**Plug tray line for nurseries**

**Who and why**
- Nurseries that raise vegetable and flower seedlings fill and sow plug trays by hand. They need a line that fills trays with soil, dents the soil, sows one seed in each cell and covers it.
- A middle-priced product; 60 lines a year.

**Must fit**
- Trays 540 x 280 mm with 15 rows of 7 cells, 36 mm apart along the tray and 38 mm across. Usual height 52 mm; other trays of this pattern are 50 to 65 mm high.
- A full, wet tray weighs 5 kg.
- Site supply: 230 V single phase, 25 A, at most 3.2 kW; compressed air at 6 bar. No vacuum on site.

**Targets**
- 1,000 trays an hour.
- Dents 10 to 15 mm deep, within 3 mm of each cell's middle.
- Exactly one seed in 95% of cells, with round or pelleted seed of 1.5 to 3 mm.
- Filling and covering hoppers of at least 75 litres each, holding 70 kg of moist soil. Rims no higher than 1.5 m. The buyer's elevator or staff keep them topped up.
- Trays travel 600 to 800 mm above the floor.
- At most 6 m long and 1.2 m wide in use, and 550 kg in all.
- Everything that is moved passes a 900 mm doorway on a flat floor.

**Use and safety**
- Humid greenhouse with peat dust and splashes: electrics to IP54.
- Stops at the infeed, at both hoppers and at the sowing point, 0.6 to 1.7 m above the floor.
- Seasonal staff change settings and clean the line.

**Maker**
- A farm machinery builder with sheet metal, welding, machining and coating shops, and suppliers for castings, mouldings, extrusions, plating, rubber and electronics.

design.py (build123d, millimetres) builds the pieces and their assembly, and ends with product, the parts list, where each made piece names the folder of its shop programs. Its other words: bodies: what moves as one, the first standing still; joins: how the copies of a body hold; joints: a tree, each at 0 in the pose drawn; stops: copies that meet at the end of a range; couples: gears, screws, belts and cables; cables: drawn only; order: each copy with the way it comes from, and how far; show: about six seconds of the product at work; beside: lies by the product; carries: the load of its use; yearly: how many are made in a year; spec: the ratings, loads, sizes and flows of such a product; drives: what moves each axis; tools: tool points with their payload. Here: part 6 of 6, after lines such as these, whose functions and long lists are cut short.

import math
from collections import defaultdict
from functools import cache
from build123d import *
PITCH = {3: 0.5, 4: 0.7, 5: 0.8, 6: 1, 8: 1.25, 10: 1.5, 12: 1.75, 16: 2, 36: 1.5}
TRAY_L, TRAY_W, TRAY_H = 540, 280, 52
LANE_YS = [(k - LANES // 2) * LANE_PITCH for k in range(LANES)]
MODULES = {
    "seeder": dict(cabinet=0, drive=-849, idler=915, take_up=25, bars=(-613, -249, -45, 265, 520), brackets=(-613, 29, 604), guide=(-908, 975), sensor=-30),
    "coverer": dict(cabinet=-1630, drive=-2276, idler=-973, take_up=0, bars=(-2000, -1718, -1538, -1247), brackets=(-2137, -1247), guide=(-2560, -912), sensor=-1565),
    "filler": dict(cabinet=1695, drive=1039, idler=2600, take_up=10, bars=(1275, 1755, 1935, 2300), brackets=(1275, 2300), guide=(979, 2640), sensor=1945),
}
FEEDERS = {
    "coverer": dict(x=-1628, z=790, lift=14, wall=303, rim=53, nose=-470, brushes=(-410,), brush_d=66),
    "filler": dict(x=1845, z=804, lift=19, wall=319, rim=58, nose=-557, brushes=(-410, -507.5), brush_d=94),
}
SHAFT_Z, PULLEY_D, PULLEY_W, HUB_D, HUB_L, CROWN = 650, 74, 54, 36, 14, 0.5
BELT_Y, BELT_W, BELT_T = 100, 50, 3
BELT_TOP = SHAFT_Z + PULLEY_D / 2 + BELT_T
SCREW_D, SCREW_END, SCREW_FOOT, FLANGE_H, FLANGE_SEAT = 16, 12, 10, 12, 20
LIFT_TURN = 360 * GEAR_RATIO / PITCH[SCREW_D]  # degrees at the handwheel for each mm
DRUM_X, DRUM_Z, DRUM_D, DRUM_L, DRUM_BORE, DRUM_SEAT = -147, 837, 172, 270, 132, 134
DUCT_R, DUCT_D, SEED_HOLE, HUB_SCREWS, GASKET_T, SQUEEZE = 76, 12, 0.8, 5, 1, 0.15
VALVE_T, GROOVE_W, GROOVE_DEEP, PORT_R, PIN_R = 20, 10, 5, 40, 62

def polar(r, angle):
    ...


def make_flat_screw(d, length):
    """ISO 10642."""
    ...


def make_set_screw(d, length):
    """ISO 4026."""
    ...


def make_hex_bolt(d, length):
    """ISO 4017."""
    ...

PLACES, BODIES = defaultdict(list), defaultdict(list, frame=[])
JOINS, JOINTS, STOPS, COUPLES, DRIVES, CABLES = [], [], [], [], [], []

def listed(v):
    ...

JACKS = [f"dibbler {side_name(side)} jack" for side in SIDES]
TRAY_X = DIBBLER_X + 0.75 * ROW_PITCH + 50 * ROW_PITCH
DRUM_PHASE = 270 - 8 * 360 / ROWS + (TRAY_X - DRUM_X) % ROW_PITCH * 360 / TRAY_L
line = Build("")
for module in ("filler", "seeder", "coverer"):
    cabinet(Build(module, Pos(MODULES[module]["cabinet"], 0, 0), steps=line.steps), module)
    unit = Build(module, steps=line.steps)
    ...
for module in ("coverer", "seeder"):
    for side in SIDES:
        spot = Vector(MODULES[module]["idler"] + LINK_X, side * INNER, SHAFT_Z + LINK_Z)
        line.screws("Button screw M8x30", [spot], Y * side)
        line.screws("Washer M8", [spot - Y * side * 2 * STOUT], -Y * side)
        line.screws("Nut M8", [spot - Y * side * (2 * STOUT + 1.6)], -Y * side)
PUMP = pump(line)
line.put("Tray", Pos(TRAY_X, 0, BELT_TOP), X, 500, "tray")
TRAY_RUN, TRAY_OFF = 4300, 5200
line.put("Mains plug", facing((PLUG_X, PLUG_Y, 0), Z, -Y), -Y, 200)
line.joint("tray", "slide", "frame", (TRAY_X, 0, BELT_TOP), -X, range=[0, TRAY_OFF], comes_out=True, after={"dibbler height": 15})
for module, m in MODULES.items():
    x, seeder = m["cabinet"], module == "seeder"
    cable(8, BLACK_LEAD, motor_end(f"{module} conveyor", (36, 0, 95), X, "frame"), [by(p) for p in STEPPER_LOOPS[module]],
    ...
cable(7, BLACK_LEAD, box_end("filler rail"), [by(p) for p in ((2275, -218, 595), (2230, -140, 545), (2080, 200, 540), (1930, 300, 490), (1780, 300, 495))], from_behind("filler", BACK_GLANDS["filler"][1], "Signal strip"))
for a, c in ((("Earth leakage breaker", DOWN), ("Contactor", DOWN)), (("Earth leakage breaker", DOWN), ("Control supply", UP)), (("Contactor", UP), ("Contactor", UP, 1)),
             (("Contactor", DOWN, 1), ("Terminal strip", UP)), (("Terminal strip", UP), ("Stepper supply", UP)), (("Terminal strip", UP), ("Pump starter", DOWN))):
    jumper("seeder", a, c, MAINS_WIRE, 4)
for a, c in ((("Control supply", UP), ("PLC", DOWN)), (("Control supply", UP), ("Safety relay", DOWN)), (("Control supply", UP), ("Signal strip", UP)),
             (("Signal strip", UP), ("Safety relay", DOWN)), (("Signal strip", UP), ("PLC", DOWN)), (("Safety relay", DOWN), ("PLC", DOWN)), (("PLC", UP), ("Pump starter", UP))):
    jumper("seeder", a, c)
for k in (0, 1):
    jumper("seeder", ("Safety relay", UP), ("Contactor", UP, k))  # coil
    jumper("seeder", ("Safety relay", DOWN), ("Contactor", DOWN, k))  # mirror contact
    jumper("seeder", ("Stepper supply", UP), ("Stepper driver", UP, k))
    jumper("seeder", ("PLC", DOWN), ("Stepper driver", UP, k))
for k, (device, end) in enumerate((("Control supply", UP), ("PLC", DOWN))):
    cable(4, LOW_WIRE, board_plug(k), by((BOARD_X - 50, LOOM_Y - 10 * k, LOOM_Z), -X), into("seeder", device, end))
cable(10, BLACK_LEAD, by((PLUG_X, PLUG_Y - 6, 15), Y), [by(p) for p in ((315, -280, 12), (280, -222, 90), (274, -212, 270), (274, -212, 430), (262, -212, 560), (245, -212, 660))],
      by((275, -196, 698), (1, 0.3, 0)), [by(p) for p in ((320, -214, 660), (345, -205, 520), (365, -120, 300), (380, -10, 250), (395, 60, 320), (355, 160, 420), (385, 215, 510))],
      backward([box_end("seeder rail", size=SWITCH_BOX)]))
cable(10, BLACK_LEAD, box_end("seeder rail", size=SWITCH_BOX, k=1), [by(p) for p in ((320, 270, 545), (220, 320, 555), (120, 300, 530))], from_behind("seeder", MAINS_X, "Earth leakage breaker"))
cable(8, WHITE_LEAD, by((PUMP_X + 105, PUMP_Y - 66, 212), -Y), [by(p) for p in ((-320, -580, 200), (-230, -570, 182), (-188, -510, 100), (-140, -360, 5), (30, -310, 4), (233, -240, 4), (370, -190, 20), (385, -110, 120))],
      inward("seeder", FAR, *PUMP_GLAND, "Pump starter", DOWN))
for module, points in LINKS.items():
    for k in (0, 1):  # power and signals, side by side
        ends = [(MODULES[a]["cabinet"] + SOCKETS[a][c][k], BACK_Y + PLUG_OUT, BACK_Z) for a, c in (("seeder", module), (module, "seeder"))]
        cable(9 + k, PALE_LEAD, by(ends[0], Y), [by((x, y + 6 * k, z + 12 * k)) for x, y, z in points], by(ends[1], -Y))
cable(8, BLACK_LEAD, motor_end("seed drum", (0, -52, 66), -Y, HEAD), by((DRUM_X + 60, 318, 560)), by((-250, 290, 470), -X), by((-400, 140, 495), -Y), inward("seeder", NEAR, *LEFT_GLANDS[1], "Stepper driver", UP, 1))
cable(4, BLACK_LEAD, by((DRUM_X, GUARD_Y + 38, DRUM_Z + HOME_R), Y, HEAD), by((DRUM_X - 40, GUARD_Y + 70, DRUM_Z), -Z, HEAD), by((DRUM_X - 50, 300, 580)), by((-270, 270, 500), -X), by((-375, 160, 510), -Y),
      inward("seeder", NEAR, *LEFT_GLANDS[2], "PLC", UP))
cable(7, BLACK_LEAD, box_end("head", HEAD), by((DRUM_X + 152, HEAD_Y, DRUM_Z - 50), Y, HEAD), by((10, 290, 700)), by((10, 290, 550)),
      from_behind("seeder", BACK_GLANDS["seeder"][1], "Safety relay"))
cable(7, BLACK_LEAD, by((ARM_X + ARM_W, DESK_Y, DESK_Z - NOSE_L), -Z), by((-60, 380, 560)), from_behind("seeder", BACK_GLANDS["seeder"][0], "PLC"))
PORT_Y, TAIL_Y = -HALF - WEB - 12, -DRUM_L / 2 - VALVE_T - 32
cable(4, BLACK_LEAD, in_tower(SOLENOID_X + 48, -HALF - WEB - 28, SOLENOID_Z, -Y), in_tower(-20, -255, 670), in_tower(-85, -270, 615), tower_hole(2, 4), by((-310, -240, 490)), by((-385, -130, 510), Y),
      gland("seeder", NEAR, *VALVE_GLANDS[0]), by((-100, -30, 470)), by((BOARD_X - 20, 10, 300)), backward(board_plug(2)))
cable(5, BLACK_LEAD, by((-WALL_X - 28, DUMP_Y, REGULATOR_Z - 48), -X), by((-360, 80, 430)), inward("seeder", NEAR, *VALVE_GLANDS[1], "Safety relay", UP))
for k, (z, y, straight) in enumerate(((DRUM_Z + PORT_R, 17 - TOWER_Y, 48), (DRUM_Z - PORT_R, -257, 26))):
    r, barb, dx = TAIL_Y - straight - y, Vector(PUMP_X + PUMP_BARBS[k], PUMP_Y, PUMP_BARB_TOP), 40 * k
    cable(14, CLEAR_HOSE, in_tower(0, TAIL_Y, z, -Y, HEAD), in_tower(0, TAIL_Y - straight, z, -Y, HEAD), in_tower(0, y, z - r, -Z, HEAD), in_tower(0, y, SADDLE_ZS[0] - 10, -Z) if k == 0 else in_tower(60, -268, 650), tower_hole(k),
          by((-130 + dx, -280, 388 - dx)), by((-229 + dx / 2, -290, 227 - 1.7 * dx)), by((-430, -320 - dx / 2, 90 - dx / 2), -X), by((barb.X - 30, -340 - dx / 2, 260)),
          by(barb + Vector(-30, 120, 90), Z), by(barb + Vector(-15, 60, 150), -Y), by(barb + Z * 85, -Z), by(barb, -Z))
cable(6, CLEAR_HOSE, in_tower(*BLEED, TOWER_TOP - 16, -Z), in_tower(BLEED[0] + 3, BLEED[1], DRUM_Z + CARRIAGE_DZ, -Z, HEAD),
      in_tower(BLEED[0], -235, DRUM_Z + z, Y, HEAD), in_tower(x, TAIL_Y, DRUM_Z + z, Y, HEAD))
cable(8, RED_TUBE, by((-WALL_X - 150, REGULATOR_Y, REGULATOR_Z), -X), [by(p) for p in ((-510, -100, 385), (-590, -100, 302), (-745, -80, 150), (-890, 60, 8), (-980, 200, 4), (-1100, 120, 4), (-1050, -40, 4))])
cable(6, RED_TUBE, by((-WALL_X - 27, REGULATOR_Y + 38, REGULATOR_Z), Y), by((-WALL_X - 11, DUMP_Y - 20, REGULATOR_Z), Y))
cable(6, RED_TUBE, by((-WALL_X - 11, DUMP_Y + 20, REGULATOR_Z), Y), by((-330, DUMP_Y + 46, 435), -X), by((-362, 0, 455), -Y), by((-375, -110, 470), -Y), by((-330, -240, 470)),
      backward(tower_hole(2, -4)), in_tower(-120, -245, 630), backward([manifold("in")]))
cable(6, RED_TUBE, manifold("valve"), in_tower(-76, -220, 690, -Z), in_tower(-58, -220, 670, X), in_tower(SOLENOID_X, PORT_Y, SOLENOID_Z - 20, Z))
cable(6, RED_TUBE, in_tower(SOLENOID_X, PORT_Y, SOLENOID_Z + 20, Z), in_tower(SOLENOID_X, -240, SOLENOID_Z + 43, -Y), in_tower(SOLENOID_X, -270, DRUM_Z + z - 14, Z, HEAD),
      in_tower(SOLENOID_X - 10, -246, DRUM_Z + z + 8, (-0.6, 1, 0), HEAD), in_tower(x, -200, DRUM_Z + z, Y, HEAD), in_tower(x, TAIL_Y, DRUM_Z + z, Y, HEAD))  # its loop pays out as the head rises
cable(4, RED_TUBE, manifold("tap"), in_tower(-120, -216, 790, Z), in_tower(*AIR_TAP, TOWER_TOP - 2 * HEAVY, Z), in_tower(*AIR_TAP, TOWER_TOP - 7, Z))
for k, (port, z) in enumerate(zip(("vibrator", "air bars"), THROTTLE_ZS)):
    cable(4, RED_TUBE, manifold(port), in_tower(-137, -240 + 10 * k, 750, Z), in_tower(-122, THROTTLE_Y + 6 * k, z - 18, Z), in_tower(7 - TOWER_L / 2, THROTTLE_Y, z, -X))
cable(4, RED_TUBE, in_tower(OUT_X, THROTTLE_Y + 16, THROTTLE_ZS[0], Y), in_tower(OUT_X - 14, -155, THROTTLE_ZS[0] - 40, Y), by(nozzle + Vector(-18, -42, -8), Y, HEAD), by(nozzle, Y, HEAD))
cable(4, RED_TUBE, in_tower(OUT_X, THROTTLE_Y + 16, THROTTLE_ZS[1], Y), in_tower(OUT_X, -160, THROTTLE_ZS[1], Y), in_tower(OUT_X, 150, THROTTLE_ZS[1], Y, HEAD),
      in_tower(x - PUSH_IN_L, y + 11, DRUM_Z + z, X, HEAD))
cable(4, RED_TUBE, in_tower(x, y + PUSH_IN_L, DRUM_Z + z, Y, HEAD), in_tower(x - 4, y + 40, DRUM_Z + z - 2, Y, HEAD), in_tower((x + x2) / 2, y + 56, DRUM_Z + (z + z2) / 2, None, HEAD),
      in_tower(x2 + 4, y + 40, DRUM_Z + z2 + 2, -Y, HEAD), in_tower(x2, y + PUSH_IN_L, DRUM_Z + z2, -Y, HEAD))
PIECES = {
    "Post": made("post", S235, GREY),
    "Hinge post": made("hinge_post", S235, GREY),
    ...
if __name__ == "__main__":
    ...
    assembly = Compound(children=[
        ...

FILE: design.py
        *[at * make_flat_screw(8, 25) for at in PLACES["Flat screw M8x25"]],  # Flat screw M8x25
        *[at * make_flat_screw(8, 60) for at in PLACES["Flat screw M8x60"]],  # Flat screw M8x60
        *[at * make_hex_bolt(6, 70) for at in PLACES["Hex bolt M6x70"]],  # Hex bolt M6x70
        *[at * make_hex_bolt(8, 60) for at in PLACES["Hex bolt M8x60"]],  # Hex bolt M8x60
        *[at * make_hex_bolt(8, 80) for at in PLACES["Hex bolt M8x80"]],  # Hex bolt M8x80
        *[at * make_set_screw(4, 4) for at in PLACES["Set screw M4x4"]],  # Set screw M4x4
        *[at * make_set_screw(5, 5) for at in PLACES["Set screw M5x5"]],  # Set screw M5x5
        *[at * make_set_screw(5, 6) for at in PLACES["Set screw M5x6"]],  # Set screw M5x6
        *[at * make_set_screw(5, 8) for at in PLACES["Set screw M5x8"]],  # Set screw M5x8
        *[at * make_set_screw(6, 6) for at in PLACES["Set screw M6x6"]],  # Set screw M6x6
        *[at * make_set_screw(6, 8) for at in PLACES["Set screw M6x8"]],  # Set screw M6x8
        *[at * make_set_screw(6, 12) for at in PLACES["Set screw M6x12"]],  # Set screw M6x12
        *[at * make_set_screw(8, 8) for at in PLACES["Set screw M8x8"]],  # Set screw M8x8
    ])


def setting(mm, seconds):
    move = {**{f"{f} lift wheel": LIFT_TURN * mm for f in FEEDERS}, "head screw": -360 * mm / PITCH[SCREW_D],
            "dibbler height": mm, **{jack: 360 * mm / PITCH[6] for jack in JACKS}}
    return {"move": move, "seconds": seconds}


def work(travel, seconds):
    belt, roll = math.degrees(travel / (PULLEY_D / 2 + BELT_T)), 360 * travel / TRAY_L
    move = {"tray": travel, "dibbler": roll, "seed drum": roll, "pump": 4 * belt, **{f"{m} conveyor": belt for m in MODULES}}
    move.update({"filler feed": 0.6 * belt, "coverer feed": 0.2 * belt, **{f"{f} brush": 2.5 * belt for f in FEEDERS}})
    return {"move": {joint: round(value, 1) for joint, value in move.items()}, "seconds": seconds, "steady": True}


duct_x, duct_z = polar(DUCT_R, DRUM_PHASE)
OPEN_DUCT = (DRUM_X + duct_x, LANE_YS[0], DRUM_Z + duct_z)

product = {
    "name": "Plug tray filling, sowing and covering line",
    "yearly": 60,
    "pieces": PIECES,
    "bodies": dict(BODIES),
    "joins": JOINS,
    "joints": JOINTS,
    "stops": STOPS,
    "couples": COUPLES,
    "drives": DRIVES,
    "tools": [{"on": "Tray-1", "at": [TRAY_X, 0, BELT_TOP + TRAY_H / 2], "payload_kg": 5}],
    "cables": CABLES,
    "order": line.steps,
    "beside": PUMP,
    "carries": [{"on": [f"Feed bed-{k}"], "newtons": 700} for k in (1, 2)],  # a hopper full of moist soil
    "show": [work(TRAY_RUN, 6), setting(20, 0.7), setting(0, 0.7)],
    "spec": {"grams": 471000,
             "volts": 230, "watts": 3200, "ip": 54,
             "flows": [{"of": "air", "bar": 0.14, "in": listed(OPEN_DUCT), "out": [DRUM_X, TAIL_Y + 4, DRUM_Z + PORT_R], "bore": 6}]},  # from a duct to the vacuum hose
}
